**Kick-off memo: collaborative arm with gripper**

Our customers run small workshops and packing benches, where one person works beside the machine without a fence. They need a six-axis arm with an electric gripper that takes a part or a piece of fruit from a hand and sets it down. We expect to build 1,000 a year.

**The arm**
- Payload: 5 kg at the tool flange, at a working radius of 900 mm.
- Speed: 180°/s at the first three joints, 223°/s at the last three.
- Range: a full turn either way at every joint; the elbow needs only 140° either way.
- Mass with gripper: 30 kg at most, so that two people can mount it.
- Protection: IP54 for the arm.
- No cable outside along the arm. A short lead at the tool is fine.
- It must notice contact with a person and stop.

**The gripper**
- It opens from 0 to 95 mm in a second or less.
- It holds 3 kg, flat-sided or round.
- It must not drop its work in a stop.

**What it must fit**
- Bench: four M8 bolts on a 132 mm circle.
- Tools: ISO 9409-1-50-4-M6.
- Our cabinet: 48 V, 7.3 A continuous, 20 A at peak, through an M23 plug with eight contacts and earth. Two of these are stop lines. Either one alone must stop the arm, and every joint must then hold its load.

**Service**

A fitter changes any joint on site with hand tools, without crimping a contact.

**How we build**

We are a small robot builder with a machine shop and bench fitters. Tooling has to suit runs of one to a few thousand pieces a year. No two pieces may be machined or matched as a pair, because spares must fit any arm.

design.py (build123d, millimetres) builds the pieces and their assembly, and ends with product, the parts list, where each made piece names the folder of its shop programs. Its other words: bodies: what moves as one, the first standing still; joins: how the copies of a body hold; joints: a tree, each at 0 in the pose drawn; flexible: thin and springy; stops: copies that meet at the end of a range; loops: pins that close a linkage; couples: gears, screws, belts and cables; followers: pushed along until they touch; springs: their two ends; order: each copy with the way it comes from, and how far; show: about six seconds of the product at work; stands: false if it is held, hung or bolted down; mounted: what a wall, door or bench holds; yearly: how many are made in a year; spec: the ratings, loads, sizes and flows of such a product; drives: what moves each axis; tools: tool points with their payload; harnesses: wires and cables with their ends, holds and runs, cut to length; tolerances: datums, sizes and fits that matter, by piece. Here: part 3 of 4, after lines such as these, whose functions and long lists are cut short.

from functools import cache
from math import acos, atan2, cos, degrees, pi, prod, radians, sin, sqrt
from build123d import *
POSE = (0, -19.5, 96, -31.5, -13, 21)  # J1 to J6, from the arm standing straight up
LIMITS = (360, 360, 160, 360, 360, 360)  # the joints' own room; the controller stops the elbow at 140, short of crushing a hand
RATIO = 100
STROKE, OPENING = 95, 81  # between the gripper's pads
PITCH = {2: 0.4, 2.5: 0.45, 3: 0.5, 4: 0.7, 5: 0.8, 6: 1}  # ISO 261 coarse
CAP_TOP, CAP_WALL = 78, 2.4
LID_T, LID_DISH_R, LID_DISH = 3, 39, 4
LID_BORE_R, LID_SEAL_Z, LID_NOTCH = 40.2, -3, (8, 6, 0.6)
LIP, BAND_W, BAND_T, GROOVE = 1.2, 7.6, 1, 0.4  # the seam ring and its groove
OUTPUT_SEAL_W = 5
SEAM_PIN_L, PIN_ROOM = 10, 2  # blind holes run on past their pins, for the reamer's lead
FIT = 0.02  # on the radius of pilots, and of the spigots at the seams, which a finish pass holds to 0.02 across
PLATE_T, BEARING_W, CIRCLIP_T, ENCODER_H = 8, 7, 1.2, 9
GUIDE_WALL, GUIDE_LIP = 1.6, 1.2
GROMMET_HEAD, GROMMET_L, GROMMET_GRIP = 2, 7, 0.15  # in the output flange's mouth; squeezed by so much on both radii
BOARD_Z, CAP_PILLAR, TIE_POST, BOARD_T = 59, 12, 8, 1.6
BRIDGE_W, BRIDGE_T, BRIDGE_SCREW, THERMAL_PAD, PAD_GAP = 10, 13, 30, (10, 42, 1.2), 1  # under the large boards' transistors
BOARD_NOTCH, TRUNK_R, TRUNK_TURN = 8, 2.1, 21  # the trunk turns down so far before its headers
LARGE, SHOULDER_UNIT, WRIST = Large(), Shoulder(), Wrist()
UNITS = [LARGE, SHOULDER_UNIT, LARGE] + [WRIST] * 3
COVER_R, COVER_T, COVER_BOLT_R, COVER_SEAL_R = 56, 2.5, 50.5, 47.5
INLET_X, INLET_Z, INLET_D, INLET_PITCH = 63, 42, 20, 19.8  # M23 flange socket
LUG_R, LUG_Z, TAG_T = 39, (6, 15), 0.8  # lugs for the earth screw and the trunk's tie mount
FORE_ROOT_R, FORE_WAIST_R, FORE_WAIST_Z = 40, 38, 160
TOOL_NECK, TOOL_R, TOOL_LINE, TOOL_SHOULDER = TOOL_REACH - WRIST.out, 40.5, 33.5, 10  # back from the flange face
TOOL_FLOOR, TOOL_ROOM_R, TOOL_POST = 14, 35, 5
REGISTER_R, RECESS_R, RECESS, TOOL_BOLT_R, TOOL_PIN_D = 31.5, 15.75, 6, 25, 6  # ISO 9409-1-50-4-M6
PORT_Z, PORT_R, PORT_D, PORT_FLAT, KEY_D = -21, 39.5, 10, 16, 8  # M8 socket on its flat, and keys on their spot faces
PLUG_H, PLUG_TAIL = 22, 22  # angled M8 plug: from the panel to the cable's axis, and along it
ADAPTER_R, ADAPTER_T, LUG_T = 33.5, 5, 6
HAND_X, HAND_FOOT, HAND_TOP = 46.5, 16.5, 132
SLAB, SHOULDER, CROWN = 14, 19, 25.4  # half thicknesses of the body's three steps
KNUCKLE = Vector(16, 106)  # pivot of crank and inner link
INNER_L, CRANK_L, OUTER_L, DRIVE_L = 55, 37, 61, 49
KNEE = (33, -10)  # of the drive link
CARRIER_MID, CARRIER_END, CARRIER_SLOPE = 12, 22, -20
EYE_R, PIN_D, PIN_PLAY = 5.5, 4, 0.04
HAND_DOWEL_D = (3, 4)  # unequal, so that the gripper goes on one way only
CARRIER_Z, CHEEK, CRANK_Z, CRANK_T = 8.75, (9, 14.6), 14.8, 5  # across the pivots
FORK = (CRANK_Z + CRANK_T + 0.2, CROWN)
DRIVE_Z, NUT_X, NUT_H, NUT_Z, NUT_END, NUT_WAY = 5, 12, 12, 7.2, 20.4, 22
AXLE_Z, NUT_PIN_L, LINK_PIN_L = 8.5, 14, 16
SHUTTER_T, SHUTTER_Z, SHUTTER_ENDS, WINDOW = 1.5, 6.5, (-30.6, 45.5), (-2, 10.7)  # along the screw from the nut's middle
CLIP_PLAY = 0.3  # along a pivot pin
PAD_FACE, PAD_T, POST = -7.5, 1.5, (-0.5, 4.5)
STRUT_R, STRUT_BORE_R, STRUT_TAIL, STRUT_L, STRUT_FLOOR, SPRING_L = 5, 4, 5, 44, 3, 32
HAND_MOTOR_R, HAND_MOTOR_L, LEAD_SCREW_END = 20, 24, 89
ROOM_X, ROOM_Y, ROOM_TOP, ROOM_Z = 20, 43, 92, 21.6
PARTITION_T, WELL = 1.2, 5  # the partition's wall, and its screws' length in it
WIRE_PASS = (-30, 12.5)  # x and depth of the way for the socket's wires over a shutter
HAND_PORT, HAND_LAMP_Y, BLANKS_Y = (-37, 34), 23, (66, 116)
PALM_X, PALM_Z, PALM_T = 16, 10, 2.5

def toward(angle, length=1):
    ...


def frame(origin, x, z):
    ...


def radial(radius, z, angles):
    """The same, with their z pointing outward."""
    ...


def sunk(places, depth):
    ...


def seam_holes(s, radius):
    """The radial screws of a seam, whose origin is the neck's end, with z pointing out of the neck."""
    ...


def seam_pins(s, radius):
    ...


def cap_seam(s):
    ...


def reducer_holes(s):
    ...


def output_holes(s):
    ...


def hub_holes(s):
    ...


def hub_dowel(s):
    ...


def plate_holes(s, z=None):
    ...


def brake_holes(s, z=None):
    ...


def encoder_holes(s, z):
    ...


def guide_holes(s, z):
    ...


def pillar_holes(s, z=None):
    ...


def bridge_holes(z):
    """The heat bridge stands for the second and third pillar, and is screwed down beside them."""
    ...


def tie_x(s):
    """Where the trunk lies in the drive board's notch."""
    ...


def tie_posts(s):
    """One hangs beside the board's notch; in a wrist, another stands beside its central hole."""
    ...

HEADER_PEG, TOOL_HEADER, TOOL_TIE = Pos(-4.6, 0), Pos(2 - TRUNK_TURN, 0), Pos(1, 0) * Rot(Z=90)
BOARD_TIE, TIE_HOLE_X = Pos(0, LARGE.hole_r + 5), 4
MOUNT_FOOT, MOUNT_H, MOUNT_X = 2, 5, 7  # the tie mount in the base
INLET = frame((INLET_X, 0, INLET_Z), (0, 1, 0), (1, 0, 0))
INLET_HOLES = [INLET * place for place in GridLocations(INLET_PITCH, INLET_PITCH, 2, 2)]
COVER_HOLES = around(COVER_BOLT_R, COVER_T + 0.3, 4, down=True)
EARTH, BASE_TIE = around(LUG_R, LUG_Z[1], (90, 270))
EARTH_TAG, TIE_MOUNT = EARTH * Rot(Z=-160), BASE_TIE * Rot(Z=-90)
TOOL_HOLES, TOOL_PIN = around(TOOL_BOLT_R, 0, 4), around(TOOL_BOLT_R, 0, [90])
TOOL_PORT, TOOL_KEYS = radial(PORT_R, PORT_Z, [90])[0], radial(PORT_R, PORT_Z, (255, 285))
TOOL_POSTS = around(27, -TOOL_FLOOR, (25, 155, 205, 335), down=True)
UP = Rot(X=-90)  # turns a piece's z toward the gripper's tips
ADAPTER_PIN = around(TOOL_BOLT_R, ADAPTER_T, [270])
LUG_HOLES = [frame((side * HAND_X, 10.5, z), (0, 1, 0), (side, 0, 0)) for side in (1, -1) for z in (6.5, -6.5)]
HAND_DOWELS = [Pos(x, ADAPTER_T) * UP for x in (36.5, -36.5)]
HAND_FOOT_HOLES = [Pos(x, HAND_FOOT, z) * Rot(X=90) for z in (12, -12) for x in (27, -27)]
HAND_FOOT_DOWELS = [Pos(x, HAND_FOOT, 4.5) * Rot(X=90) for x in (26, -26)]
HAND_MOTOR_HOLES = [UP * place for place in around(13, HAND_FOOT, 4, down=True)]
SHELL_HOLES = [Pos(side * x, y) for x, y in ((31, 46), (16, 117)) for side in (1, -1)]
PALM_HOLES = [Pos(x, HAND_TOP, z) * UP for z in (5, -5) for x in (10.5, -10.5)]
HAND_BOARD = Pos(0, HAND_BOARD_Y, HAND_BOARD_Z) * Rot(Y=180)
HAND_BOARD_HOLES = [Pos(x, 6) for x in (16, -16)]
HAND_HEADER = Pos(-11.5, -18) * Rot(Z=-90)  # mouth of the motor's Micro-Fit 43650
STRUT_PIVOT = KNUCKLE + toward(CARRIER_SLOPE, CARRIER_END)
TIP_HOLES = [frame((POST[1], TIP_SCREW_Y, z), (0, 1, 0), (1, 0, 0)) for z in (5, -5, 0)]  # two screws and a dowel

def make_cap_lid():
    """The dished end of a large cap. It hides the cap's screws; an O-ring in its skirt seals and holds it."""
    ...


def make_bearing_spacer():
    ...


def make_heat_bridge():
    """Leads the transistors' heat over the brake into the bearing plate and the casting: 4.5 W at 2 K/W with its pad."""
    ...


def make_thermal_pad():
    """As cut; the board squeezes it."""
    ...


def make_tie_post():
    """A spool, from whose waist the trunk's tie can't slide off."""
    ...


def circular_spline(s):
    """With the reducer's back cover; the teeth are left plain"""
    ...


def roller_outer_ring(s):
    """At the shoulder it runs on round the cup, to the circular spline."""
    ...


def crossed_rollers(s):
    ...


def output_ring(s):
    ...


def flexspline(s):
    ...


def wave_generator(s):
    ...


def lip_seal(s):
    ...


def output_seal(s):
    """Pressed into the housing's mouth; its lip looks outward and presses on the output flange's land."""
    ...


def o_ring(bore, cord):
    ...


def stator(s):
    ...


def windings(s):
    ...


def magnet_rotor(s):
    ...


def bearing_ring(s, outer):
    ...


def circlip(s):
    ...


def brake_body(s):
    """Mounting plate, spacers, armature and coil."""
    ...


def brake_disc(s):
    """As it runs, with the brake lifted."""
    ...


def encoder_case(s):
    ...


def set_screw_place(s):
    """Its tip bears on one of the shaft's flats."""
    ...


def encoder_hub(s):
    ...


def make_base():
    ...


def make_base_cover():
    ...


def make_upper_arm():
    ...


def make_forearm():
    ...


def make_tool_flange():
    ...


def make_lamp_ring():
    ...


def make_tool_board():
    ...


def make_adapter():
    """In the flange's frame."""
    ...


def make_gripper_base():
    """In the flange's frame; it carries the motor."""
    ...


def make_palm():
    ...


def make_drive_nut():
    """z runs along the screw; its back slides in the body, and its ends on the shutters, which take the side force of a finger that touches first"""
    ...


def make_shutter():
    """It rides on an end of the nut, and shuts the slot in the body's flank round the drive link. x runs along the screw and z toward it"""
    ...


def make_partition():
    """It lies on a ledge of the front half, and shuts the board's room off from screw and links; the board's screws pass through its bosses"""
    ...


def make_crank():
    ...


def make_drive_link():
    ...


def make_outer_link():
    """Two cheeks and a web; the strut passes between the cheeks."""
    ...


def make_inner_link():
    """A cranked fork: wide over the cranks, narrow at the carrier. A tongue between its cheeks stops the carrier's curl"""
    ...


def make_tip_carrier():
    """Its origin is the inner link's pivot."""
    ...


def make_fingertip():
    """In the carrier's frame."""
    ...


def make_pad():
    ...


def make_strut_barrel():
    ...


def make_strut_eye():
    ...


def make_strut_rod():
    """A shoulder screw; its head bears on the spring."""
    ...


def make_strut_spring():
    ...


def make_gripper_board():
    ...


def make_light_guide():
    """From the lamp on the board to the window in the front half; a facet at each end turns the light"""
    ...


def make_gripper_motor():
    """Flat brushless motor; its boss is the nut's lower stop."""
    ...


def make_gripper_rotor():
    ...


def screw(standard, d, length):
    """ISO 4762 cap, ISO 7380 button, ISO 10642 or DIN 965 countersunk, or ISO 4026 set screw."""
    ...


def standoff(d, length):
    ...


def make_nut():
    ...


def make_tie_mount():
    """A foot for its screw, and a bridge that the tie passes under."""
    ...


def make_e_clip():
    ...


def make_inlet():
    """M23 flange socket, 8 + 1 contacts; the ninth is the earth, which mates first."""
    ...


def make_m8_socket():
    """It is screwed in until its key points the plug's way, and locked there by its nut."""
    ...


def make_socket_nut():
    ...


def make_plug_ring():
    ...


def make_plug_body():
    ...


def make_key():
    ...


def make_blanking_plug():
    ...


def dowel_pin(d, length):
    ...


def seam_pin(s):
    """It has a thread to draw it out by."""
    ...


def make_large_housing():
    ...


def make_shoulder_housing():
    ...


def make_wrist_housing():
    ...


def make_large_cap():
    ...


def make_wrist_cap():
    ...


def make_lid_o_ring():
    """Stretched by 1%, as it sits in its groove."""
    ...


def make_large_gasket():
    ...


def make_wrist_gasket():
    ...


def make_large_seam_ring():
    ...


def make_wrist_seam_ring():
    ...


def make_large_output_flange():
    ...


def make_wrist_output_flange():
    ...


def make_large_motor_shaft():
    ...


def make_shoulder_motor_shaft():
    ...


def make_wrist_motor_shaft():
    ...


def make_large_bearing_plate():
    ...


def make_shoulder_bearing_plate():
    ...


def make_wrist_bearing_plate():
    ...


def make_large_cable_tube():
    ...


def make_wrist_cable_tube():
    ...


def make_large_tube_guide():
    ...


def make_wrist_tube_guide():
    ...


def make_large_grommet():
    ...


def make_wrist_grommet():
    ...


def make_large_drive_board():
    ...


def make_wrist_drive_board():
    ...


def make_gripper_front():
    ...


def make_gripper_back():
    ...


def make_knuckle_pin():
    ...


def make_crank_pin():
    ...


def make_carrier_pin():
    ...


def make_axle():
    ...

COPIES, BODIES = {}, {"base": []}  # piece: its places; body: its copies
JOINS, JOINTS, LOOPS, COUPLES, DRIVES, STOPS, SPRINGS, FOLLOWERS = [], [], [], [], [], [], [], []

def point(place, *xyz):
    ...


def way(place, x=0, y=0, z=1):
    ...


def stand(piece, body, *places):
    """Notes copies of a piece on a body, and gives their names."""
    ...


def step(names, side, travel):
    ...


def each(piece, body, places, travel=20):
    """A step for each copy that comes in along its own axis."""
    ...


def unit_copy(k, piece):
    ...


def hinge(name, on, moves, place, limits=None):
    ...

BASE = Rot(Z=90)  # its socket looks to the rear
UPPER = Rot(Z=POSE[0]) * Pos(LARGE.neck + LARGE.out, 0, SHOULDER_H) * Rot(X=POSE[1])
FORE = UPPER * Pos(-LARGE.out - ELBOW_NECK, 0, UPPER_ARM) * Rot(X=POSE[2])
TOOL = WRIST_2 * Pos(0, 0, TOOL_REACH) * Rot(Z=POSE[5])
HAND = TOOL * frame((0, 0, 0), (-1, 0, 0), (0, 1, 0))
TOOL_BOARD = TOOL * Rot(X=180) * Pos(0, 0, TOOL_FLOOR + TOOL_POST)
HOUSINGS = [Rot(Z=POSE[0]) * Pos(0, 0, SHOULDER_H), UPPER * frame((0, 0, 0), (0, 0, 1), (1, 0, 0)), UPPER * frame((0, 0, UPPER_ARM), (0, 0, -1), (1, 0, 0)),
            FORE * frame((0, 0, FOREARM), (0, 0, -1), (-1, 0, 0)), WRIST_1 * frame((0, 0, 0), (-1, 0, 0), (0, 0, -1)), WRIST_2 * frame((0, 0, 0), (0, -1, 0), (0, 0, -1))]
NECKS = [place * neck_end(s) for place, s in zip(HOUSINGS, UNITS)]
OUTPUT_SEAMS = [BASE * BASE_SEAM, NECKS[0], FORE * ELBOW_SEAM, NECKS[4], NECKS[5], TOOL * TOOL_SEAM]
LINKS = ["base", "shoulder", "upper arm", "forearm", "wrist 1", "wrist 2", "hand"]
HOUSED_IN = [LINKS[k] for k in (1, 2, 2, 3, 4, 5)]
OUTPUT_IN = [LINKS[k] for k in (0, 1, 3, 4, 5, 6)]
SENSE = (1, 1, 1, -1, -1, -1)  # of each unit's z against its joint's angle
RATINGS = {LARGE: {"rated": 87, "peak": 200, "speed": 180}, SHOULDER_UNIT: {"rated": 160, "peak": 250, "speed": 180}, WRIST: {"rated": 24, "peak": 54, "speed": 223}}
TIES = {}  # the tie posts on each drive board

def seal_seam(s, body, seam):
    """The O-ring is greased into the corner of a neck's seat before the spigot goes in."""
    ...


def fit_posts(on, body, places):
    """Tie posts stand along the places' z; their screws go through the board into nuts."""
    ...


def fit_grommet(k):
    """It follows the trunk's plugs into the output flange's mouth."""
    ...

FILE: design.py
def build_unit(k):
    """One joint unit, built aside from its housing to its drive board and trunk."""
    s, joint, at = UNITS[k], f"J{k + 1}", HOUSINGS[k]
    rotor, up, down = f"{joint} rotor", way(at), way(at, z=-1)
    carriers = {"housing": (HOUSED_IN[k], at), "output": (OUTPUT_IN[k], OUTPUT_SEAMS[k] * Pos(0, 0, s.out)), "rotor": (rotor, at)}

    def on(carrier, piece, places=(Pos(),)):
        body, origin = carriers[carrier]
        return stand(piece if piece[0].isupper() else s.piece(piece), body, *[origin * place for place in places])

    case, stack, coils = on("housing", "housing"), on("housing", "stator"), on("housing", "stator windings")
    shaft, magnets, wave = on("rotor", "motor shaft"), on("rotor", "magnet rotor"), on("rotor", "wave generator")
    flange, tube, flex = on("output", "output flange"), on("output", "cable tube"), on("output", "flexspline")
    gear = on("housing", "circular spline") + on("housing", "output bearing outer ring") + on("housing", "crossed rollers") + on("housing", "lip seal") + on("output", "output bearing inner ring")
    seat = [Pos(0, 0, s.deck)]
    clip = on("rotor", "circlip", [Pos(0, 0, s.clip_z)])
    bearings = [step(on("housing", "ball bearing outer ring", seat) + on("rotor", "ball bearing inner ring", seat), up, 70), step(clip, up, 60)]
    if s is SHOULDER_UNIT:
        seat = [Pos(0, 0, s.front_z)]
        bearings += [step(on("housing", "Bearing spacer"), up, 60), step(on("output", "ball bearing outer ring", seat) + on("rotor", "ball bearing inner ring", seat), down, 20)]
    key, seal, board = on("rotor", "Dowel", sunk([hub_dowel(s)], 3)), on("housing", "output seal"), on("housing", "drive board", [Pos(0, 0, BOARD_Z)])
    supports = [step(on("housing", "board pillar", pillar_holes(s)[::1 if s is WRIST else 3]), up, 60)]
    if s is not WRIST:
        bridge, pad = on("housing", "Heat bridge"), on("housing", "Thermal pad", [Pos(pillar_holes(s)[1].position.X, 0, BOARD_Z - PAD_GAP)])
        supports += [step(bridge, up, 60), step(on("housing", "Heat bridge screw", bridge_holes(s.plate_top + BRIDGE_SCREW - 6)), up, 60), step(pad, up, 20)]
        JOINS.append(pad + bridge + ["glue"])
    angle = SENSE[k] * POSE[k]
    hinge(joint, LINKS[k], LINKS[k + 1], at * Pos(0, 0, s.face_z + 10), [-LIMITS[k] - angle, LIMITS[k] - angle])
    hinge(rotor, HOUSED_IN[k], rotor, at)
    COUPLES.append({"follows": rotor, "drive": joint, "ratio": RATIO if k < 2 else -RATIO, "between": wave + flex, "unit": True})
    DRIVES.append({"joint": joint, "by": stack + magnets, **RATINGS[s], "brake": True})
    JOINS.extend([stack + case + ["glue"], magnets + shaft + ["glue"], tube + flange + ["press"], clip + shaft + ["clamp"], key + shaft + ["press"], seal + case + ["press"]])
    return {"group": f"{joint} unit", "steps": [
        {"put": case},
        step(stack + coils, up, 100),
        step(on("housing", "reducer O-ring", [Pos(0, 0, s.seat_z + 0.4)]), down, 30),
        step(gear + flex + wave, down, 70),
        step(on("housing", "reducer screw", sunk(reducer_holes(s), -s.flange_t)), down, 40),
        step(seal, down, 15),
        {"group": rotor, "steps": [{"put": shaft}, step(key, down, 40), step(magnets, up, 70)]},
        step([f"@{rotor}"], up, 120),
        step(on("rotor", "shaft screw", hub_holes(s)), up, 100),
        step(on("housing", "bearing plate"), up, 70),
        *bearings,
        step(on("housing", "plate screw", plate_holes(s)), up, 70),
        step(on("housing", "brake") + on("rotor", "brake disc"), up, 60),
        step(on("housing", "brake screw", brake_holes(s, s.brake_top - s.screw - 0.5)), up, 70),
        step(on("housing", "encoder") + on("rotor", "encoder hub"), up, 50),
        step(on("housing", "Encoder screw", encoder_holes(s, s.encoder_top - 4)), up, 45),
        step(on("rotor", "Encoder set screw", [set_screw_place(s)]), way(at * set_screw_place(s)), 60),
        {"group": f"{joint} output", "steps": [{"put": flange}, step(tube, up, 15)]},
        step([f"@{joint} output"], down, 140),
        step(on("output", "output screw", output_holes(s)), down, 25),
        step(on("housing", "tube guide"), up, 30),
        step(on("housing", "Guide screw", guide_holes(s, s.encoder_top + GUIDE_WALL)), up, 45),
        *supports,
        {"group": f"{joint} board", "steps": [{"put": board}, *fit_posts(board[0], HOUSED_IN[k], [at * place for place in tie_posts(s)])]},
        step([f"@{joint} board"], up, 30),
        step(on("housing", "Cap pillar", pillar_holes(s, BOARD_Z + BOARD_T)), up, 20),
        *([fit_grommet(k)] if k else []),
        seal_seam(s, HOUSED_IN[k], NECKS[k])]}


def close_seam(s, body, seam, spigot):
    """The spigot centres the seam and one pin clocks it. The radial screws draw the neck onto the spigot, whose friction (0.15) bears
    330 N m in a large seam and 110 N m in a wrist's. The ring is stretched over them."""
    pins = each(s.piece("seam pin"), body, [seam * place for place in seam_pins(s, s.ring_r - 1 - SEAM_PIN_L)])
    JOINS.extend(pin["put"] + [spigot, "press"] for pin in pins)
    screws = each(s.piece("seam screw"), body, [seam * place for place in seam_holes(s, s.ring_r - GROOVE - 0.02)])
    return [*pins, *screws, {"put": stand(s.piece("seam ring"), body, seam * Pos(0, 0, -LIP - BAND_W)), "in_place": "opened"}]  # "opened": stretched on


def close_cap(k):
    s, at, body = UNITS[k], HOUSINGS[k], HOUSED_IN[k]
    cover, foam = stand(s.piece("cap"), body, at), stand(s.piece("gasket"), body, at * cap_seam(s).location)
    JOINS.append(foam + [unit_copy(k, "housing"), "glue"])
    steps = [step(foam, way(at), 80), step(cover, way(at), 80),
             step(stand("Cap screw", body, *[at * place for place in pillar_holes(s, CAP_TOP - 0.03)]), way(at), 15)]
    if s is not WRIST:
        lid, ring = stand("Cap lid", body, at * Pos(0, 0, CAP_TOP)), stand("Lid O-ring", body, at * Pos(0, 0, CAP_TOP + LID_SEAL_Z))
        JOINS.append(ring + cover + ["press"])  # pushed in by hand, and held by the squeezed ring's friction
        steps += [{"group": f"J{k + 1} lid", "steps": [{"put": lid}, {"put": ring, "in_place": "opened"}]}, step([f"@J{k + 1} lid"], way(at), 15)]  # "opened": stretched on
    return steps


def build_arm():
    flipped = TOOL * Rot(X=180)
    lamp = stand("Lamp ring", "hand", TOOL * Pos(0, 0, -TOOL_SHOULDER))
    JOINS.append(lamp + ["Tool flange-1", "glue"])
    tool_end = [{"put": stand("Tool flange", "hand", TOOL)}, step(lamp, way(TOOL), 15),
                *each("M8 socket", "hand", [TOOL * TOOL_PORT]), *each("Socket nut", "hand", [TOOL * TOOL_PORT]), *each("Key", "hand", [TOOL * place for place in TOOL_KEYS]),
                step(stand("Tool board pillar", "hand", *[TOOL * place for place in TOOL_POSTS]), way(flipped), 50),
                step(stand("Tool board", "hand", TOOL_BOARD), way(flipped), 40),
                step(stand("Tool board screw", "hand", *[TOOL * place for place in sunk(TOOL_POSTS, -TOOL_POST - BOARD_T)]), way(flipped), 40),
                seal_seam(WRIST, "hand", OUTPUT_SEAMS[5])]
    steps = [{"put": stand("Base", "base", BASE)}, *each("Base socket O-ring", "base", sunk([BASE * INLET], 0.4)), *each("Base socket", "base", [BASE * INLET]),
             step(stand("Base socket screw", "base", *[BASE * place for place in sunk(INLET_HOLES, -3)]), way(BASE * INLET), 30),
             *each("Tie mount", "base", [BASE * TIE_MOUNT], 75), *each("Tie mount screw", "base", sunk([BASE * BASE_TIE], -MOUNT_FOOT), 75),
             *each("Earth screw", "base", sunk([BASE * EARTH], -TAG_T), 75), seal_seam(LARGE, "base", OUTPUT_SEAMS[0])]
    for k in (0, 1):
        steps += [build_unit(k), step([f"@J{k + 1} unit"], way(OUTPUT_SEAMS[k]), 30), *close_seam(LARGE, OUTPUT_IN[k], OUTPUT_SEAMS[k], unit_copy(k, "output flange"))]
        if k == 0:  # the first trunk comes with the socket, and is pushed up J1's tube through the open base
            steps.append(fit_grommet(k))
    steps += [step(stand("Upper arm", "upper arm", UPPER), way(UPPER), 30), *close_seam(LARGE, "upper arm", NECKS[1], "Upper arm-1"),
              build_unit(2), step(["@J3 unit"], way(UPPER), 30), *close_seam(LARGE, "upper arm", NECKS[2], "Upper arm-1"),
              {"group": "elbow", "steps": [{"put": stand("Forearm", "forearm", FORE)}, seal_seam(LARGE, "forearm", OUTPUT_SEAMS[2])]},
              step(["@elbow"], way(OUTPUT_SEAMS[2], z=-1), 30), *close_seam(LARGE, "forearm", OUTPUT_SEAMS[2], unit_copy(2, "output flange"))]
    for k in (3, 4, 5):
        steps += [build_unit(k), step([f"@J{k + 1} unit"], way(NECKS[k], z=-1), 30), *close_seam(WRIST, HOUSED_IN[k], NECKS[k], "Forearm-1" if k == 3 else unit_copy(k - 1, "output flange"))]
    steps += [{"group": "tool end", "steps": tool_end}, step(["@tool end"], way(TOOL), 30), *close_seam(WRIST, "hand", OUTPUT_SEAMS[5], unit_copy(5, "output flange"))]
    for k in range(6):
        steps += close_cap(k)
    return steps + [step(stand("Base cover O-ring", "base", Pos(0, 0, COVER_T + 0.9)), [0, 0, -1], 10),
                    step(stand("Base cover", "base", BASE * Pos(0, 0, 0.3) * Rot(X=180)), [0, 0, -1], 10),
                    step(stand("Base cover screw", "base", *[BASE * place for place in sunk(COVER_HOLES, 0.03 - COVER_T)]), [0, 0, -1], 15)]


def heading(a, b):
    return degrees(atan2(b.Y - a.Y, b.X - a.X))


def finger(opening):
    """The pivots of the finger on +x, with its pad upright."""
    carrier = KNUCKLE + toward(degrees(acos((opening / 2 - PAD_FACE - KNUCKLE.X) / INNER_L)), INNER_L)
    middle = carrier + toward(CARRIER_SLOPE, CARRIER_MID)
    span = (middle - KNUCKLE).length
    crank = KNUCKLE + toward(heading(KNUCKLE, middle) - degrees(acos((CRANK_L**2 + span**2 - OUTER_L**2) / (2 * CRANK_L * span))), CRANK_L)
    return {"knuckle": KNUCKLE, "strut": STRUT_PIVOT, "carrier": carrier, "middle": middle, "end": carrier + toward(CARRIER_SLOPE, CARRIER_END),
            "crank": crank, "nut": Vector(NUT_X, crank.Y - sqrt(DRIVE_L**2 - (crank.X - NUT_X) ** 2))}


def build_finger(side, at):
    """Its steps on the nut, in the open body, and on the closed body."""
    now, front, back = finger(OPENING), way(HAND), way(HAND, z=-1)
    drive, crank, outer, inner, carrier, strut, rod = (f"{side} {name}" for name in ("drive link", "crank", "outer link", "inner link", "carrier", "strut", "strut rod"))

    def link(a, b):
        return at * Pos(now[a]) * Rot(Z=heading(now[a], now[b]))

    def pivot(name):
        return frame((at * Pos(now[name])).position, way(HAND, 0, -1, 0), front)

    def pin(piece, body, name, half):
        return [step(stand(piece, body, pivot(name)), front, 2 * half + 10), step(stand("Pin clip", body, pivot(name) * Pos(0, 0, -half - CLIP_PLAY - 0.62)), way(HAND, 0, 1, 0), 8)]

    along = link("strut", "end") * frame((0, 0, 0), (0, 0, 1), (1, 0, 0))
    for body, on, name in ((drive, "nut", "nut"), (crank, "hand", "knuckle"), (outer, crank, "crank"), (inner, "hand", "knuckle"), (carrier, inner, "carrier"), (strut, "hand", "strut")):
        hinge(body, on, body, at * Pos(now[name]))
    # Work that stops the inner link draws the strut out: the tip curls round it, until the carrier's heel lands on the inner link's tongue or the tips meet.
    JOINTS.append({"name": rod, "type": "slide", "on": strut, "moves": rod, "at": point(along, 0, 0, STRUT_L), "axis": way(along), "range": [0, 14.4]})
    LOOPS.extend({"between": pair, "at": point(pivot(name)), "axis": front} for pair, name in (([drive, crank], "crank"), ([outer, carrier], "middle"), ([rod, carrier], "end")))
    barrel_copy, eye = stand("Strut barrel", strut, along), stand("Strut eye", rod, along)
    spring = stand("Strut spring", strut, along * Pos(0, 0, STRUT_L - STRUT_FLOOR - SPRING_L))
    SPRINGS.append({"copy": spring[0], "from": [strut, point(along, 0, 0, STRUT_L - STRUT_FLOOR)], "to": [rod, point(along, 0, 0, STRUT_L - STRUT_FLOOR - SPRING_L)]})
    FOLLOWERS.append({"joint": rod, "between": eye + barrel_copy, "toward": -1})
    tip_at = at * Pos(now["carrier"])
    tip, pad, holder = stand("Fingertip", carrier, tip_at), stand("Pad", carrier, tip_at), stand("Tip carrier", carrier, tip_at)
    dowel = stand("Dowel", carrier, tip_at * TIP_HOLES[2] * Pos(0, 0, -10))
    JOINS.extend([pad + tip + ["glue"], dowel + tip + ["press"]])
    inward, outward = way(at, -1, 0, 0), way(at, 1, 0, 0)
    nut_pin, end_pin = stand("Nut pin", "nut", pivot("nut") * Pos(0, 0, -NUT_PIN_L / 2)), stand("Link pin", carrier, pivot("end") * Pos(0, 0, -LINK_PIN_L / 2))
    JOINS.extend([nut_pin + ["Drive nut-1", "press"], end_pin + holder + ["press"]])
    on_nut = [step(stand("Shutter", "nut", at * frame((NUT_END + SHUTTER_T, now["nut"].Y, 0), (0, 1, 0), (-1, 0, 0))), outward, 10),
              step(stand("Drive link", drive, link("nut", "crank")), way(link("nut", "crank"), *KNEE, 0), 25), step(nut_pin, back, 25)]
    in_body = [{"group": strut, "steps": [{"put": barrel_copy}, step(spring, way(along, z=-1), 55), step(stand("Strut rod", rod, along), way(along, z=-1), 60), step(eye, way(along), 10)]},
               step([f"@{strut}"], back, 30), step(stand("Axle", "hand", pivot("strut")), back, 25)]
    on_body = [step(stand("Crank", crank, link("knuckle", "crank") * Pos(0, 0, CRANK_Z)), way(at), 20),
               step(stand("Crank", crank, link("knuckle", "crank") * Pos(0, 0, -CRANK_Z - CRANK_T)), way(at, z=-1), 20),
               step(stand("Inner link", inner, link("knuckle", "carrier")), way(link("knuckle", "carrier"), 1, 0, 0), 50),
               *pin("Knuckle pin", "hand", "knuckle", FORK[1]),
               step(stand("Outer link", outer, link("crank", "middle")), way(link("crank", "middle"), 0, -1, 0), 40),
               *pin("Crank pin", crank, "crank", CRANK_Z + CRANK_T),
               {"group": carrier, "steps": [{"put": tip}, step(pad, inward, 5), step(dowel, outward, 10), step(holder, outward, 20),
                                            step(stand("Fingertip screw", carrier, *[tip_at * place for place in sunk(TIP_HOLES[:2], 1)]), outward, 15)]},
               step([f"@{carrier}"], way(at, 0, 1, 0), 30),
               *pin("Carrier pin", carrier, "carrier", CHEEK[1]), *pin("Carrier pin", carrier, "middle", CHEEK[1]), step(end_pin, front, 30)]
    return on_nut, in_body, on_body


HAND_SOCKET = HAND * Pos(*HAND_PORT, SLAB)
PLUGS = [TOOL * frame((0, PORT_R, PORT_Z), (-1, 0, 0.8), (0, 1, 0)), HAND_SOCKET * Rot(Z=-70)]


def build_gripper():
    flange, front, back, up, down = HAND * UP, way(HAND), way(HAND, z=-1), way(TOOL), way(TOOL, z=-1)
    level, lowest, highest = (finger(opening)["nut"].Y for opening in (OPENING, STROKE, 0))

    def fixed(piece, places):
        return stand(piece, "hand", *[HAND * place for place in places])

    hinge("gripper rotor", "hand", "gripper rotor", flange * Pos(0, 0, HAND_FOOT + HAND_MOTOR_L / 2))
    JOINTS.append({"name": "grip", "type": "slide", "on": "hand", "moves": "nut", "at": point(HAND, 0, level), "axis": up, "range": [lowest - level, highest - level]})
    right, left = build_finger("right", HAND * Rot(Y=180)), build_finger("left", HAND)
    motor, rotor, nut = stand("Gripper motor", "hand", flange), stand("Gripper rotor", "gripper rotor", flange), stand("Drive nut", "nut", flange * Pos(0, 0, level))
    shell, guide, blanks = fixed("Gripper front", [Pos()]), fixed("Light guide", [Pos(0, HAND_LAMP_Y, ROOM_Z)]), fixed("Blanking plug", [Pos(0, y, z) for y, z in zip(BLANKS_Y, (CROWN, SLAB))])
    dowels = fixed("Dowel", sunk(HAND_DOWELS[:1], ADAPTER_T)) + fixed("Keying dowel", sunk(HAND_DOWELS[1:], ADAPTER_T)) + stand("Adapter pin", "hand", flange * sunk(ADAPTER_PIN, 10)[0])
    foot_dowels = fixed("Dowel", sunk(HAND_FOOT_DOWELS, 5))
    COUPLES.append({"follows": "gripper rotor", "drive": "grip", "ratio": -360 / PITCH[6], "between": rotor + nut})
    # 160 N a jaw asks 375 N (open) to 600 N (shut) of the nut. The greased M6 x 1 lead screw (lead angle 3.4, friction angle 6.6 in bronze) passes 34%,
    # so that the motor gives 185 N rated and 600 N at its peak. It then locks itself, and keeps its work in a stop; with the gripper off its adapter, a key turns it back.
    DRIVES.append({"joint": "grip", "by": motor + rotor, "rated": 185, "peak": 600, "speed": 45})
    STOPS.extend([{"joint": "grip", "at": lowest - level, "between": nut + motor}, {"joint": "grip", "at": highest - level, "between": ["Pad-1", "Pad-2"]}])
    JOINS.extend([guide + shell + ["glue"], *[[plug, *shell, "press"] for plug in blanks + foot_dowels], *[[dowel, "Adapter-1", "press"] for dowel in dowels]])
    drive = [{"put": stand("Gripper base", "hand", flange)}, step(motor + rotor, up, 10),
             step(fixed("Gripper base screw", sunk(HAND_MOTOR_HOLES, -7)), down, 25), step(nut, up, 50), *right[0], *left[0]]
    gripper = [{"put": shell}, step(guide, back, 35), step(blanks, front, 10), *each("M8 socket", "hand", [HAND_SOCKET]), *each("Socket nut", "hand", [HAND_SOCKET]),
               # The motor is plugged into the loose board, which is screwed down once the drive is in
               step(fixed("Gripper board", [HAND_BOARD]), back, 30), step(fixed("Partition", [Pos()]), back, 30), {"group": "gripper drive", "steps": drive}, step(["@gripper drive"], back, 60),
               step(fixed("Gripper board screw", [HAND_BOARD * place for place in sunk(HAND_BOARD_HOLES, -BOARD_T - WELL)]), back, 45),
               step(foot_dowels, down, 25), step(fixed("Gripper base screw", sunk(HAND_FOOT_HOLES[:2], -7)), down, 25), *right[1], *left[1],
               step(fixed("Gripper back", [Rot(Y=180)]), back, 40),
               step(fixed("Gripper shell screw", sunk(SHELL_HOLES, 3.3 - SLAB)), front, 30),
               step(fixed("Gripper base screw", sunk(HAND_FOOT_HOLES[2:], -7)), down, 25),
               step(fixed("Palm", [Pos(0, HAND_TOP) * UP]), up, 10), step(fixed("Palm screw", sunk(PALM_HOLES, 0.03 - PALM_T)), up, 15), *right[2], *left[2]]
    return [{"group": "adapter", "steps": [{"put": stand("Adapter", "hand", flange)}, step(dowels, up, 25)]}, step(["@adapter"], up, 15),
            step(stand("Adapter screw", "hand", *[flange * place for place in sunk(TOOL_HOLES, 0.06 - ADAPTER_T)]), up, 25),
            {"group": "gripper", "steps": gripper}, step(["@gripper"], up, 25),
            *each("Lug screw", "hand", [HAND * place for place in sunk(LUG_HOLES, 0.04)]),
            *[step(stand("Plug ring", "hand", place) + stand("Plug body", "hand", place), way(place), 15) for place in PLUGS]]


ORDER = build_arm() + build_gripper()


HARNESSES = []
TRUNK_AMPS = (7.3, 7.3, 7.3, 7.3, 6.4, 3.5, 0.6)  # into J1 to J6 and the tool: all that lies beyond at its rating, up to the supply's
TRUNK = (("+48V", "red"), ("+48V", "red"), ("CANH", "twisted white"), ("STOP_A", "yellow"), ("GND", "black"), ("GND", "black"), ("CANL", "twisted blue"), ("STOP_B", "orange"))
POWER_PINS, BUS_PINS = (1, 2, 5, 6), (3, 4, 7, 8)  # of the trunk, in the order of a wrist's two small plugs
TWIST_MM, TAIL_MM = {"Large": 156, "Wrist": 131}, (90, 61, 440, 400, 61, 61, 75)  # in a cable tube, and from there on
TIE_MM = {"notch": 22, "power": 24, "bus": 25, "board": 13, "base": 90, "earth": 72, "tool": 13}
LEAD_MM = {LARGE: {"motor": 30, "thermistor": 55, "brake": 22, "encoder": 27}, SHOULDER_UNIT: {"motor": 20, "thermistor": 45, "brake": 22, "encoder": 27},
           WRIST: {"motor": 35, "thermistor": 55, "brake": 28, "encoder": 22}}
PHASES = {LARGE: (2, "AWG18", 9.2), SHOULDER_UNIT: (2, "AWG16", 14.5), WRIST: (1, "AWG18", 5.5)}  # wires a phase, their size, and the phase's amps
TOOL_WIRES = (("+24V", "brown", 0.8), ("A", "white", 0.05), ("GND", "blue", 0.8), ("B", "black", 0.05))  # pins 1 to 4 of IEC 61076-2-104


def lead(copy, place, by="lead", **more):
    """Wires that leave a piece along the place's z, in a row along its y."""
    return {"on": copy, "by": by, "at": point(place), "out": way(place), "row": way(place, 0, 1, 0), **more}


def harness(name, after, a, b, via, wires, **more):
    """From end a to end b; a wire is its net, its two pins, its kind and its amps."""
    HARNESSES.append({"name": name, "after": after, "ends": {"a": a, "b": b}, "runs": [["a", *via, "b"]],
                      "wires": [[net, f"a.{start}", f"b.{end}", kind, amps] for net, start, end, kind, amps in wires], **more})


def straight(size, wires):
    return [(net, pin, pin, f"{size} silicone {colour}", amps) for pin, (net, colour, amps) in enumerate(wires, 1)]


def wire_unit(k):
    s, at, board = UNITS[k], HOUSINGS[k], unit_copy(k, "drive board")
    (count, size, amps), coils = PHASES[s], Pos(-s.lead_r, 0, s.stack_z + s.stack + s.coil)
    phases = [(net, colour, amps / count) for net, colour in zip("UVW", ("yellow", "green", "blue"))] * count
    for name, piece, place, ref, wires in (
            ("motor", "stator windings", coils, "J3", straight(size, phases)),
            ("thermistor", "stator windings", Rot(Z=174) * coils, "J6", straight("AWG28", [("WINDING", "white", 0.001), ("GND", "white", 0.001)])),
            ("brake", "brake", radial(s.brake_r, s.brake_top - 4, [267])[0], "J4", straight("AWG26", [("STOP_A", "red", 0.2), ("BRAKE", "black", 0.2)])),
            ("encoder", "encoder", radial(s.encoder_r, s.encoder_top - 5, [111])[0], "J5", straight("AWG28", [("+5V", "red", 0.1), ("GND", "black", 0.1), ("A", "white", 0.03), ("B", "green", 0.03)]))):
        plug = {"board": board, "ref": ref, "after": f"@J{k + 1} board"}
        harness(f"J{k + 1} {name}", unit_copy(k, piece), lead(unit_copy(k, piece), at * place), plug, [LEAD_MM[s][name]], wires)


def tie(copy, place):
    """The trunk lies along the place's z."""
    return {"tie": copy, "at": point(place), "along": way(place)}


def trunk_end(k, through_tube):
    """A trunk's plugs on a unit's board, each with its length from the tie; that tie; and the way from there out of the neck."""
    s, at, board = UNITS[k], HOUSINGS[k], unit_copy(k, "drive board")
    if not through_tube:
        return ([({"board": board, "ref": "J2"}, TIE_MM["notch"])], tie(TIES[board][0], at * Pos(tie_x(s) - 0.2, 0, BOARD_Z - TIE_POST / 2)),
                [point(at, s.sleeve_r, 0, 30), point(at, s.sleeve_r + 5, 0, 12)])
    if s is WRIST:
        return ([({"board": board, "ref": "J1"}, TIE_MM["power"]), ({"board": board, "ref": "J7"}, TIE_MM["bus"])],
                tie(TIES[board][1], at * Pos(0, TRUNK_R - s.hole_r - 0.2, BOARD_Z + BOARD_T + TIE_POST / 2)), [])
    return [({"board": board, "ref": "J1"}, TIE_MM["board"])], tie(board, at * Pos(0, 0, BOARD_Z + BOARD_T + TRUNK_R) * BOARD_TIE * UP), []


def trunk_pin(side, pin, split):
    if not split:
        return f"{side}.{pin}"
    return f"{side}.{POWER_PINS.index(pin) + 1}" if pin in POWER_PINS else f"{side} bus.{BUS_PINS.index(pin) + 1}"


def wire_trunk(k):
    """The section that ends at unit k, or at the tool board after the last: a finished, tested harness with its grommet on, whose small end passes the cable tube
    from the output flange's mouth. It goes into its unit on the bench; its other plug passes no tube, and is led through the next neck while that seam is open.
    A full turn twists it by 2760 degrees a metre in a wrist and 2500 in a large unit; its fine-stranded wires bear 2990."""
    crossed = (0, 1, None, 2, 3, 4, 5)[k]  # the unit through whose tube it runs
    if k == 0:
        near = ([(lead("Base socket-1", BASE * INLET * Pos(0, 0, -11) * Rot(Y=180)), TIE_MM["base"])],
                tie("Tie mount-1", BASE * TIE_MOUNT * Pos(MOUNT_X, 0, MOUNT_H + TRUNK_R) * Rot(Y=90)), [point(BASE, -25, -22, 28), point(BASE, -8, -3, 45)])
    else:
        near = trunk_end(k - 1, through_tube=k > 2)
    if k == 6:
        far = ([({"board": "Tool board-1", "ref": "J1"}, TIE_MM["tool"])], tie("Tool board-1", TOOL_BOARD * Pos(0, 0, BOARD_T + TRUNK_R) * TOOL_TIE * UP),
               [point(TOOL_BOARD, *p) for p in ((14, 1, 6), (24, 9, 10), (17, 19, 11), (5, 12, 11))])
    else:
        far = trunk_end(k, through_tube=k < 2)
    after = ("Earth screw-1", "@J2 board", "@J2 board", "@J3 board", "@J4 board", "@J5 board", "@J6 board")[k]
    closed = {"a" if k == 1 else "b": {"after": f"@J{k + 1} unit"}} if k < 6 else {}  # plugged once the seam is shut; the tool end, while it is held off
    ends, holds, runs = {}, {}, []
    for side, (plugs, hold, _) in (("a", near), ("b", far)):
        holds[f"tie {side}"] = {**hold, **closed.get(side, {})}
        for name, (plug, mm) in zip((side, f"{side} bus"), plugs):
            ends[name] = {**plug, **closed.get(side, {})}
            runs.append([name, mm, f"tie {side}"])
    tail = [TAIL_MM[k], *near[2], *[point(FORE, 8, 0, 30), point(FORE, 0, 0, FORE_WAIST_Z)] * (k == 3), *far[2][::-1]]
    if crossed is not None:
        s, at = UNITS[crossed], HOUSINGS[crossed]
        holds["grommet"] = {"by": unit_copy(crossed, "grommet"), "at": point(at, 0, 0, s.end_z - GROMMET_HEAD / 2), "along": way(at), "after": unit_copy(crossed, "grommet")}
        twist = [TWIST_MM[s.family], point(at, 0, 0, s.tube_end - 3)]
        tail = [*tail, "grommet", *twist] if k < 2 else [*twist, "grommet", *tail]
    runs.append({"via": ["tie a", *tail, "tie b"], "cover": "braid"})
    wires = [[net, trunk_pin("a", pin, "a bus" in ends), f"b.{pin}", f"AWG{22 if pin in POWER_PINS else 26} PTFE flex {colour}",  # CAN is one twisted pair
              TRUNK_AMPS[k] / 2 if pin in POWER_PINS else 1 if net == "STOP_A" else 0.05] for pin, (net, colour) in enumerate(TRUNK, 1)]
    if k == 0:
        tag = BASE * EARTH_TAG
        ends["earth"] = {"on": "Earth screw-1", "by": "ring M4", "at": point(tag), "out": way(tag, 1, 0, 0), "row": way(tag)}
        runs.append(["a", TIE_MM["earth"], point(BASE, 22, 4, 28), "earth"])
        wires.append(["PE", "a.9", "earth.1", "1.5 mm2 silicone green-yellow", 0])
    HARNESSES.append({"name": f"Trunk {k + 1}", "after": after, "ends": ends, "holds": holds, "runs": runs, "wires": wires})


def wire_hand():
    inward = Rot(Y=180)
    harness("Tool socket", "Tool board-1", lead("M8 socket-1", TOOL * TOOL_PORT * Pos(0, 0, -5) * inward), {"board": "Tool board-1", "ref": "J2"}, [30, point(TOOL, 0, 26, -33)],
            straight("AWG24", [("TOOL", *TOOL_WIRES[0][1:]), *TOOL_WIRES[1:]]))
    for k, (key, ref) in enumerate(zip(TOOL_KEYS, ("J3", "J4")), 1):
        harness(f"Key {k}", "Tool board-1", lead(f"Key-{k}", TOOL * key * Pos(0, 0, -7) * inward), {"board": "Tool board-1", "ref": ref, "keyed": "label"}, [27, point(TOOL * key, 11, 0, -14)],
                straight("AWG28", [(f"KEY_{ref}", "white", 0.01), ("GND", "black", 0.01)]))
    harness("Gripper socket", "Gripper board-1", lead("M8 socket-2", HAND_SOCKET * Pos(0, 0, -5) * inward), {"board": "Gripper board-1", "ref": "J1"},
            [25, point(HAND, -33, 31, 2), "over the shutter", 28, point(HAND, -14, 42, 15)], straight("AWG24", TOOL_WIRES),
            holds={"over the shutter": {"by": "glue", "on": "Gripper front-1", "at": point(HAND, -NUT_WAY - 1.5, 33, WIRE_PASS[1] - 1.7), "along": way(HAND, 1, 0.4, 0)}})
    phases = [(net, colour, 1.3) for net, colour in zip("WVU", ("blue", "green", "yellow"))]
    halls = [(net, colour, 0.02) for net, colour in zip(("+3V3", "GND", "HU", "HV", "HW"), ("red", "black", "white", "grey", "violet"))]
    for name, x, z, ref, mm, wires in (("motor", -HAND_HEADER.position.X, 13, "J2", 6.5, straight("AWG22", phases)), ("Halls", 0, 15, "J3", 13, straight("AWG28", halls))):
        harness(f"Gripper {name}", "@gripper drive", lead("Gripper motor-1", HAND * frame((x, HAND_FOOT + HAND_MOTOR_L, z), (0, 0, 1), (0, 1, 0))),
                {"board": "Gripper board-1", "ref": ref, "after": "Gripper board-1"}, [mm], wires)
    ends = [{"on": f"M8 socket-{k}", "drawn": f"Plug body-{k}", "by": "M8 4", "at": point(plug, PLUG_TAIL, 0, PLUG_H), "out": way(plug, 1, 0, 0)} for k, plug in enumerate(PLUGS, 1)]
    cores = [[net, str(pin), str(pin), colour, amps] for pin, (net, colour, amps) in enumerate(TOOL_WIRES, 1)]
    marker = {"sleeve a": {"at": point(TOOL, -22, 42.5, 12.5), "along": way(TOOL, 1, -0.9, 0.1)}, "sleeve b": {"at": point(TOOL, 9.5, 37, 2), "along": way(TOOL, 1, 0, -0.1)}}
    runs = [["a", 37, point(TOOL, -28, 54, 7), "sleeve a"], {"via": ["sleeve a", 36, "sleeve b"], "cover": "white shrink"}, ["sleeve b", 26, "b"]]
    harness("Gripper lead", "Plug body-2", *ends, [], [], holds=marker, runs=runs,
            cables=[{"kind": "4x0.14 black PUR cable", "d": 3.6, "from": "a", "to": "b", "cores": cores}])


for k in range(6):
    wire_unit(k)
for k in range(7):
    wire_trunk(k)
wire_hand()

SCREWS = {"Encoder set screw": (4026, 3, 4), "Encoder screw": (4762, 2.5, 10), "Guide screw": (4762, 2.5, 6), "Tie post screw": (4762, 3, 14), "Tie mount screw": (4762, 3, 8), "Heat bridge screw": (4762, 3, BRIDGE_SCREW),
          "Cap screw": (10642, 3, 10), "Base socket screw": (4762, 3, 8), "Base cover screw": (10642, 3, 8),
          "Tool board screw": (4762, 2.5, 5), "Adapter screw": (10642, 6, 12), "Lug screw": (10642, 4, 12), "Gripper base screw": (4762, 3, 12),
          "Gripper shell screw": (4762, 3, 16), "Gripper board screw": (4762, 2, 10), "Palm screw": (10642, 3, 8), "Fingertip screw": (7380, 3, 8), "Earth screw": (4762, 4, 8),
          **{s.piece(f"{use} screw"): size for s in (LARGE, SHOULDER_UNIT, WRIST) for use, size in (
              ("reducer", (4762, s.bolt, s.bolt_l)), ("output", (4762, s.output_bolt, 12)), ("shaft", (4762, s.screw, s.hub_screw)),
              ("plate", (4762, s.screw, s.plate_screw)), ("brake", (4762, s.screw, s.brake_screw)), ("seam", (10642 if s is WRIST else 965, s.seam_d, s.seam_screw)))}}

O_RINGS = {"Lid O-ring": (2 * LID_DISH_R - 1, 1.5), "Base cover O-ring": (2 * COVER_SEAL_R - 3, 1.5), "Base socket O-ring": (INLET_D, 1),
           **{f"{s.name} {use} O-ring": (bore, 1) for s in (LARGE, WRIST) for use, bore in (("reducer", 2 * s.body_r), ("seam", 2 * s.seat_r - 2))}}


def placed(name, piece=None):
    piece = piece or (screw(*SCREWS[name]) if name in SCREWS else o_ring(*O_RINGS[name]))
    return [place * piece for place in COPIES[name]]


if __name__ == "__main__":
    assembly = Compound(children=[
        *placed("Base", make_base()),  # Base

        *placed("Base cover", make_base_cover()),  # Base cover
        *placed("Upper arm", make_upper_arm()),  # Upper arm
        *placed("Forearm", make_forearm()),  # Forearm
        *placed("Cap lid", make_cap_lid()),  # Cap lid
        *placed("Tool flange", make_tool_flange()),  # Tool flange
        *placed("Lamp ring", make_lamp_ring()),  # Lamp ring
        *placed("Tool board", make_tool_board()),  # Tool board
        *placed("Large housing", make_large_housing()),  # Large housing
        *placed("Large cap", make_large_cap()),  # Large cap
        *placed("Large gasket", make_large_gasket()),  # Large gasket
        *placed("Large seam ring", make_large_seam_ring()),  # Large seam ring
        *placed("Large output flange", make_large_output_flange()),  # Large output flange
        *placed("Large motor shaft", make_large_motor_shaft()),  # Large motor shaft
        *placed("Large bearing plate", make_large_bearing_plate()),  # Large bearing plate
        *placed("Large cable tube", make_large_cable_tube()),  # Large cable tube
        *placed("Large tube guide", make_large_tube_guide()),  # Large tube guide
        *placed("Large grommet", make_large_grommet()),  # Large grommet
        *placed("Large drive board", make_large_drive_board()),  # Large drive board
        *placed("Large circular spline", circular_spline(LARGE)),  # Large circular spline
        *placed("Large output bearing outer ring", roller_outer_ring(LARGE)),  # Large output bearing outer ring
        *placed("Large crossed rollers", crossed_rollers(LARGE)),  # Large crossed rollers
        *placed("Large output bearing inner ring", output_ring(LARGE)),  # Large output bearing inner ring
        *placed("Large flexspline", flexspline(LARGE)),  # Large flexspline
        *placed("Large wave generator", wave_generator(LARGE)),  # Large wave generator
        *placed("Large lip seal", lip_seal(LARGE)),  # Large lip seal
        *placed("Large reducer O-ring"),  # Large reducer O-ring
        *placed("Large stator", stator(LARGE)),  # Large stator
        *placed("Large stator windings", windings(LARGE)),  # Large stator windings
        *placed("Large magnet rotor", magnet_rotor(LARGE)),  # Large magnet rotor
        *placed("Large ball bearing outer ring", bearing_ring(LARGE, outer=True)),  # Large ball bearing outer ring
        *placed("Large ball bearing inner ring", bearing_ring(LARGE, outer=False)),  # Large ball bearing inner ring
        *placed("Large circlip", circlip(LARGE)),  # Large circlip
        *placed("Large brake", brake_body(LARGE)),  # Large brake
        *placed("Large brake disc", brake_disc(LARGE)),  # Large brake disc
        *placed("Large encoder", encoder_case(LARGE)),  # Large encoder
        *placed("Large encoder hub", encoder_hub(LARGE)),  # Large encoder hub
        *placed("Large output seal", output_seal(LARGE)),  # Large output seal
        *placed("Heat bridge", make_heat_bridge()),  # Heat bridge
        *placed("Thermal pad", make_thermal_pad()),  # Thermal pad
        *placed("Shoulder housing", make_shoulder_housing()),  # Shoulder housing
        *placed("Shoulder motor shaft", make_shoulder_motor_shaft()),  # Shoulder motor shaft
        *placed("Shoulder bearing plate", make_shoulder_bearing_plate()),  # Shoulder bearing plate
        *placed("Bearing spacer", make_bearing_spacer()),  # Bearing spacer
        *placed("Shoulder circular spline", circular_spline(SHOULDER_UNIT)),  # Shoulder circular spline
        *placed("Shoulder output bearing outer ring", roller_outer_ring(SHOULDER_UNIT)),  # Shoulder output bearing outer ring
        *placed("Shoulder crossed rollers", crossed_rollers(SHOULDER_UNIT)),  # Shoulder crossed rollers
        *placed("Shoulder output bearing inner ring", output_ring(SHOULDER_UNIT)),  # Shoulder output bearing inner ring
        *placed("Shoulder flexspline", flexspline(SHOULDER_UNIT)),  # Shoulder flexspline
        *placed("Shoulder wave generator", wave_generator(SHOULDER_UNIT)),  # Shoulder wave generator
        *placed("Shoulder lip seal", lip_seal(SHOULDER_UNIT)),  # Shoulder lip seal
        *placed("Shoulder stator", stator(SHOULDER_UNIT)),  # Shoulder stator
        *placed("Shoulder stator windings", windings(SHOULDER_UNIT)),  # Shoulder stator windings
        *placed("Shoulder magnet rotor", magnet_rotor(SHOULDER_UNIT)),  # Shoulder magnet rotor
        *placed("Wrist housing", make_wrist_housing()),  # Wrist housing
        *placed("Wrist cap", make_wrist_cap()),  # Wrist cap
        *placed("Wrist gasket", make_wrist_gasket()),  # Wrist gasket
        *placed("Wrist seam ring", make_wrist_seam_ring()),  # Wrist seam ring
        *placed("Wrist output flange", make_wrist_output_flange()),  # Wrist output flange
        *placed("Wrist motor shaft", make_wrist_motor_shaft()),  # Wrist motor shaft
        *placed("Wrist bearing plate", make_wrist_bearing_plate()),  # Wrist bearing plate
        *placed("Wrist cable tube", make_wrist_cable_tube()),  # Wrist cable tube
        *placed("Wrist tube guide", make_wrist_tube_guide()),  # Wrist tube guide
        *placed("Wrist grommet", make_wrist_grommet()),  # Wrist grommet
        *placed("Wrist drive board", make_wrist_drive_board()),  # Wrist drive board
        *placed("Wrist circular spline", circular_spline(WRIST)),  # Wrist circular spline
        *placed("Wrist output bearing outer ring", roller_outer_ring(WRIST)),  # Wrist output bearing outer ring
        *placed("Wrist crossed rollers", crossed_rollers(WRIST)),  # Wrist crossed rollers
        *placed("Wrist output bearing inner ring", output_ring(WRIST)),  # Wrist output bearing inner ring
        *placed("Wrist flexspline", flexspline(WRIST)),  # Wrist flexspline
        *placed("Wrist wave generator", wave_generator(WRIST)),  # Wrist wave generator
        *placed("Wrist lip seal", lip_seal(WRIST)),  # Wrist lip seal
        *placed("Wrist reducer O-ring"),  # Wrist reducer O-ring
        *placed("Wrist stator", stator(WRIST)),  # Wrist stator
        *placed("Wrist stator windings", windings(WRIST)),  # Wrist stator windings
        *placed("Wrist magnet rotor", magnet_rotor(WRIST)),  # Wrist magnet rotor
        *placed("Wrist ball bearing outer ring", bearing_ring(WRIST, outer=True)),  # Wrist ball bearing outer ring
        *placed("Wrist ball bearing inner ring", bearing_ring(WRIST, outer=False)),  # Wrist ball bearing inner ring
        *placed("Wrist circlip", circlip(WRIST)),  # Wrist circlip
        *placed("Wrist brake", brake_body(WRIST)),  # Wrist brake
        *placed("Wrist brake disc", brake_disc(WRIST)),  # Wrist brake disc
        *placed("Wrist encoder", encoder_case(WRIST)),  # Wrist encoder
        *placed("Wrist encoder hub", encoder_hub(WRIST)),  # Wrist encoder hub
        *placed("Wrist output seal", output_seal(WRIST)),  # Wrist output seal
        *placed("Adapter", make_adapter()),  # Adapter
        *placed("Gripper base", make_gripper_base()),  # Gripper base
        *placed("Gripper front", make_gripper_front()),  # Gripper front
        *placed("Gripper back", make_gripper_back()),  # Gripper back
        *placed("Gripper board", make_gripper_board()),  # Gripper board
        *placed("Light guide", make_light_guide()),  # Light guide
        *placed("Palm", make_palm()),  # Palm
        *placed("Drive nut", make_drive_nut()),  # Drive nut
        *placed("Shutter", make_shutter()),  # Shutter
        *placed("Partition", make_partition()),  # Partition
        *placed("Drive link", make_drive_link()),  # Drive link
        *placed("Crank", make_crank()),  # Crank
        *placed("Outer link", make_outer_link()),  # Outer link
        *placed("Inner link", make_inner_link()),  # Inner link
        *placed("Tip carrier", make_tip_carrier()),  # Tip carrier
        *placed("Fingertip", make_fingertip()),  # Fingertip
        *placed("Pad", make_pad()),  # Pad
        *placed("Strut barrel", make_strut_barrel()),  # Strut barrel
        *placed("Strut eye", make_strut_eye()),  # Strut eye
        *placed("Strut rod", make_strut_rod()),  # Strut rod
        *placed("Strut spring", make_strut_spring()),  # Strut spring
        *placed("Knuckle pin", make_knuckle_pin()),  # Knuckle pin
        *placed("Crank pin", make_crank_pin()),  # Crank pin
        *placed("Carrier pin", make_carrier_pin()),  # Carrier pin
        *placed("Axle", make_axle()),  # Axle
        *placed("Gripper motor", make_gripper_motor()),  # Gripper motor
        *placed("Gripper rotor", make_gripper_rotor()),  # Gripper rotor
        *placed("M8 socket", make_m8_socket()),  # M8 socket
        *placed("Socket nut", make_socket_nut()),  # Socket nut
        *placed("Plug ring", make_plug_ring()),  # Plug ring
        *placed("Plug body", make_plug_body()),  # Plug body
        *placed("Key", make_key()),  # Key
        *placed("Blanking plug", make_blanking_plug()),  # Blanking plug
        *placed("Base socket", make_inlet()),  # Base socket
        *placed("Pin clip", make_e_clip()),  # Pin clip
        *placed("Dowel", dowel_pin(3, 10)),  # Dowel
        *placed("Link pin", dowel_pin(PIN_D, LINK_PIN_L)),  # Link pin
        *placed("Nut pin", dowel_pin(PIN_D, NUT_PIN_L)),  # Nut pin
        *placed("Keying dowel", dowel_pin(HAND_DOWEL_D[1], 10)),  # Keying dowel
        *placed("Adapter pin", dowel_pin(TOOL_PIN_D, 10)),  # Adapter pin
        *placed("Large seam pin", seam_pin(LARGE)),  # Large seam pin
        *placed("Wrist seam pin", seam_pin(WRIST)),  # Wrist seam pin
        *placed("Large board pillar", standoff(3, BOARD_Z - LARGE.plate_top)),  # Large board pillar
        *placed("Wrist board pillar", standoff(3, BOARD_Z - WRIST.plate_top)),  # Wrist board pillar
        *placed("Cap pillar", standoff(3, CAP_PILLAR)),  # Cap pillar
        *placed("Tie post", make_tie_post()),  # Tie post
        *placed("Tie post nut", make_nut()),  # Tie post nut
        *placed("Tool board pillar", standoff(2.5, TOOL_POST)),  # Tool board pillar
        *placed("Large seam O-ring"),  # Large seam O-ring
        *placed("Wrist seam O-ring"),  # Wrist seam O-ring
        *placed("Lid O-ring", make_lid_o_ring()),  # Lid O-ring
        *placed("Base cover O-ring"),  # Base cover O-ring
        *placed("Base socket O-ring"),  # Base socket O-ring
        *placed("Earth screw"),  # Earth screw
        *placed("Large reducer screw"),  # Large reducer screw
        *placed("Large output screw"),  # Large output screw
        *placed("Large shaft screw"),  # Large shaft screw
        *placed("Large plate screw"),  # Large plate screw
        *placed("Large brake screw"),  # Large brake screw
        *placed("Large seam screw"),  # Large seam screw
        *placed("Wrist reducer screw"),  # Wrist reducer screw
        *placed("Wrist output screw"),  # Wrist output screw
        *placed("Wrist shaft screw"),  # Wrist shaft screw
        *placed("Wrist plate screw"),  # Wrist plate screw
        *placed("Wrist brake screw"),  # Wrist brake screw
        *placed("Wrist seam screw"),  # Wrist seam screw
        *placed("Encoder set screw"),  # Encoder set screw
        *placed("Encoder screw"),  # Encoder screw
        *placed("Guide screw"),  # Guide screw
        *placed("Tie post screw"),  # Tie post screw
        *placed("Tie mount", make_tie_mount()),  # Tie mount
        *placed("Tie mount screw"),  # Tie mount screw
        *placed("Heat bridge screw"),  # Heat bridge screw
        *placed("Shoulder reducer screw"),  # Shoulder reducer screw
        *placed("Cap screw"),  # Cap screw
        *placed("Base socket screw"),  # Base socket screw
        *placed("Base cover screw"),  # Base cover screw
        *placed("Tool board screw"),  # Tool board screw
        *placed("Adapter screw"),  # Adapter screw
        *placed("Lug screw"),  # Lug screw
        *placed("Gripper base screw"),  # Gripper base screw
        *placed("Gripper shell screw"),  # Gripper shell screw
        *placed("Gripper board screw"),  # Gripper board screw
        *placed("Palm screw"),  # Palm screw
        *placed("Fingertip screw"),  # Fingertip screw
    ])


# ================================================================ product
SILVER, WHITE, BLACK = "#b3b6be paint", "#f2f1ed paint", "#1c1f23 anodised aluminium"
CAST, BAR, STRONG_BAR, PIN_STEEL = "aluminium A356", "aluminium 6061-T6", "aluminium 7075-T6", "stainless steel 420"  # the castings come in temper T6


def made(names, material, finish, **more):
    return {name: {"folder": name.lower().replace(" ", "_"), "material": material, "finish": finish, **more} for name in names.split(", ")}


def bought(name, material, finish, grams, **more):
    return {"bought": name, "material": material, "finish": finish, "grams": grams, **more}


def threads(places, d, depth, male=False, pitch=None):
    return [{"male": male, "d": d, "pitch": pitch or PITCH[d], "from": point(place), "to": point(place, 0, 0, -depth)} for place in places]


def pillar(d, length, grams):
    return bought(f"male-female hexagon standoff M{d} x {length} + 6, {d + 2.5:g} across flats, brass", "brass", "brass", grams,
                  threads=threads([Pos()], d, 6, male=True) + threads([Pos(0, 0, length)], d, min(7, length - 0.8)))


def seam_limits(seats=(), spigots=()):
    """A piece's seats and spigots, each as (unit, seam), are held so close that the screws can draw the neck onto the spigot."""
    return {"features": [{"at": point(seam, less - s.seat_r, 0, -s.spigot / 2), "size": [-FIT, FIT]} for less, ends in ((0, seats), (FIT, spigots)) for s, seam in ends]}


def unit_pieces(s):
    def size(large, wrist, shoulder=None):
        return {LARGE: large, SHOULDER_UNIT: shoulder or large, WRIST: wrist}[s]

    gear = (f"strain wave reducer, {size('high-torque hollow unit', 'standard hollow unit', 'high-torque hollow cup set')} {s.size}, {RATIO} to 1, {size(87, 24, 178)} N m, "
            f"bore {2 * s.hollow_r:g}, with crossed roller output bearing" + " and input bearings" * (s is not SHOULDER_UNIT))
    motor = f"frameless torque motor {2 * s.stator_r:g} x {s.stack}, bore {2 * s.rotor_r:g}, 48 V, with thermistor, " + size(
        "1.45 N m at 9.2 A, 4.1 peak, wound for 3000 rpm", "0.5 N m at 5.5 A, 1.5 peak, 4000 rpm", "2.4 N m at 15.2 A, 6.7 peak, wound for 3000 rpm")
    brake = f"slim spring-applied brake {size(3.2, 0.6)} N m, {2 * s.brake_r:g} x {s.brake_h}, 48 V {size(10, 6)} W to lift, held at half that voltage, hollow hub"
    encoder = f"battery-free multi-turn absolute encoder cartridge {2 * s.encoder_r} x {ENCODER_H}, hollow shaft, RS485, 5 V"
    bearing = {"bought": f"BEARING {size(6805, 6804)}"}
    units = {"circular spline": bought(gear, "ductile iron", "grey steel", size(860, 320, 480)),
             "output bearing outer ring": bought(gear, "bearing steel", "blackened steel", size(330, 150, 770)),
             "crossed rollers": bought(gear, "bearing steel", "bright steel", size(37, 15)),
             "lip seal": bought(gear, "rubber NBR", "black rubber", 2),
             "output bearing inner ring": bought(gear, "bearing steel", "bright steel", size(410, 165, 250), threads=threads(sunk(output_holes(s), s.face_z - s.head_z), s.output_bolt, 7)),
             "flexspline": bought(gear, "alloy steel", "bright steel", size(48, 27, 90)),
             "wave generator": bought(gear, "alloy steel", "bright steel", size(300, 165, 340), threads=threads(sunk(hub_holes(s), s.hub), s.screw, 8)),
             "stator": bought(motor, "laminated silicon steel", "steel", size(164, 68, 345)),
             "stator windings": bought(motor, "copper, potted", "copper", size(168, 70)),
             "magnet rotor": bought(motor, "steel ring with neodymium magnets", "nickel", size(120, 54, 190)),
             "ball bearing outer ring": bearing, "ball bearing inner ring": bearing,
             "output seal": bought(f"slim rotary shaft seal {2 * s.land_r} x {2 * s.seal_r} x {OUTPUT_SEAL_W}, without spring, NBR, greased", "rubber NBR", "black rubber", size(14, 8)),
             "seam pin": bought(f"hardened dowel pin with pull-out thread {s.pin_d} m6 x {SEAM_PIN_L}, steel, DIN 7979", "hardened steel, 60 HRC", "ground steel", size(1.4, 0.9)),
             "board pillar": pillar(3, BOARD_Z - s.plate_top, size(7.8, 8.9)),
             "circlip": bought(f"shaft circlip DIN 471 {2 * s.stem_r:g} x 1.2, groove {2 * s.groove_r:g} x 1.3", "spring steel", "blackened spring steel", size(1.8, 1.3), flexible=True),
             "brake": bought(brake, "mild steel S235", "zinc steel", size(410, 110), threads=threads(encoder_holes(s, s.brake_top), 2.5, 6)),
             "brake disc": bought(brake, "steel hub, disc with linings", "black linings", size(35, 18)),
             "encoder": bought(encoder, "aluminium", "black anodised aluminium", size(35, 24), threads=threads(guide_holes(s, s.encoder_top), 2.5, 5.5)),
             "encoder hub": bought(encoder, "stainless steel", "bright steel", size(26, 20), threads=threads([set_screw_place(s)], 3, 3.2))}
    n = s.family
    return {**made(s.piece("housing"), CAST, size(SILVER, WHITE)), **made(f"{n} cap", "ABS", size("#f4f4f4 plastic", SILVER)),
            **made(f"{n} gasket", "foam", "#f2f1ed plastic"), **made(f"{n} seam ring", "silicone", "#1536b0 plastic"),
            **made(f"{n} output flange, {n} cable tube", BAR, "anodised aluminium"), **made(s.piece("bearing plate"), BAR, "aluminium"),
            **made(s.piece("motor shaft"), "alloy steel 42CrMo4", "blackened steel"), **made(f"{n} grommet", "silicone", "black rubber"),
            **made(f"{n} tube guide", "acetal (POM)", "white plastic"), **made(f"{n} drive board", "FR4", "green"),
            **{s.piece(name): entry for name, entry in units.items()}}


BRIGHT_SCREWS = ("Lug screw", "Palm screw", "Fingertip screw", "Earth screw", "Base socket screw", "Base cover screw")
HAND_MOTOR = "flat brushless motor 40 x 24, 24 V, 0.1 N m at 1.3 A, 0.32 peak, Hall sensors, thrust bearings and rolled stainless lead screw shaft M6 x 1, 6g, greased for life with food-grade (H1) PTFE grease"
LEAD_PLUG = "circular cable plug M8 A, 4 pins, angled, moulded, 30 V, 3 A"
GRIP = next(joint["range"] for joint in JOINTS if joint["name"] == "grip")

product = {
    "name": "Six-axis collaborative arm with adaptive gripper",
    "yearly": 1000,
    "pieces": {
        **made("Base, Upper arm", CAST, SILVER), **made("Forearm", CAST, WHITE), **made("Base cover", "aluminium 5052-H32", "aluminium"),
        **made("Cap lid", "ABS", "#f4f4f4 plastic"), **made("Tool flange", BAR, "#e6e8e8 anodised aluminium"), **made("Lamp ring", "PC", "#50555a plastic"),
        **made("Tool board, Gripper board", "FR4", "green"), **unit_pieces(LARGE), **unit_pieces(SHOULDER_UNIT), **unit_pieces(WRIST),
        **made("Heat bridge, Tie post, Bearing spacer", BAR, "aluminium"),
        "Thermal pad": bought("self-adhesive thermal gap pad {} x {} x {}, 5 W/m K, insulating".format(*THERMAL_PAD), "silicone", "#8c9096 plastic", 1.6),
        **made("Gripper base, Gripper front, Gripper back, Strut barrel", BAR, BLACK), **made("Crank, Outer link, Inner link", STRONG_BAR, BLACK),
        **made("Adapter, Palm, Fingertip", BAR, "anodised aluminium"), **made("Drive link, Tip carrier", STRONG_BAR, "anodised aluminium"),
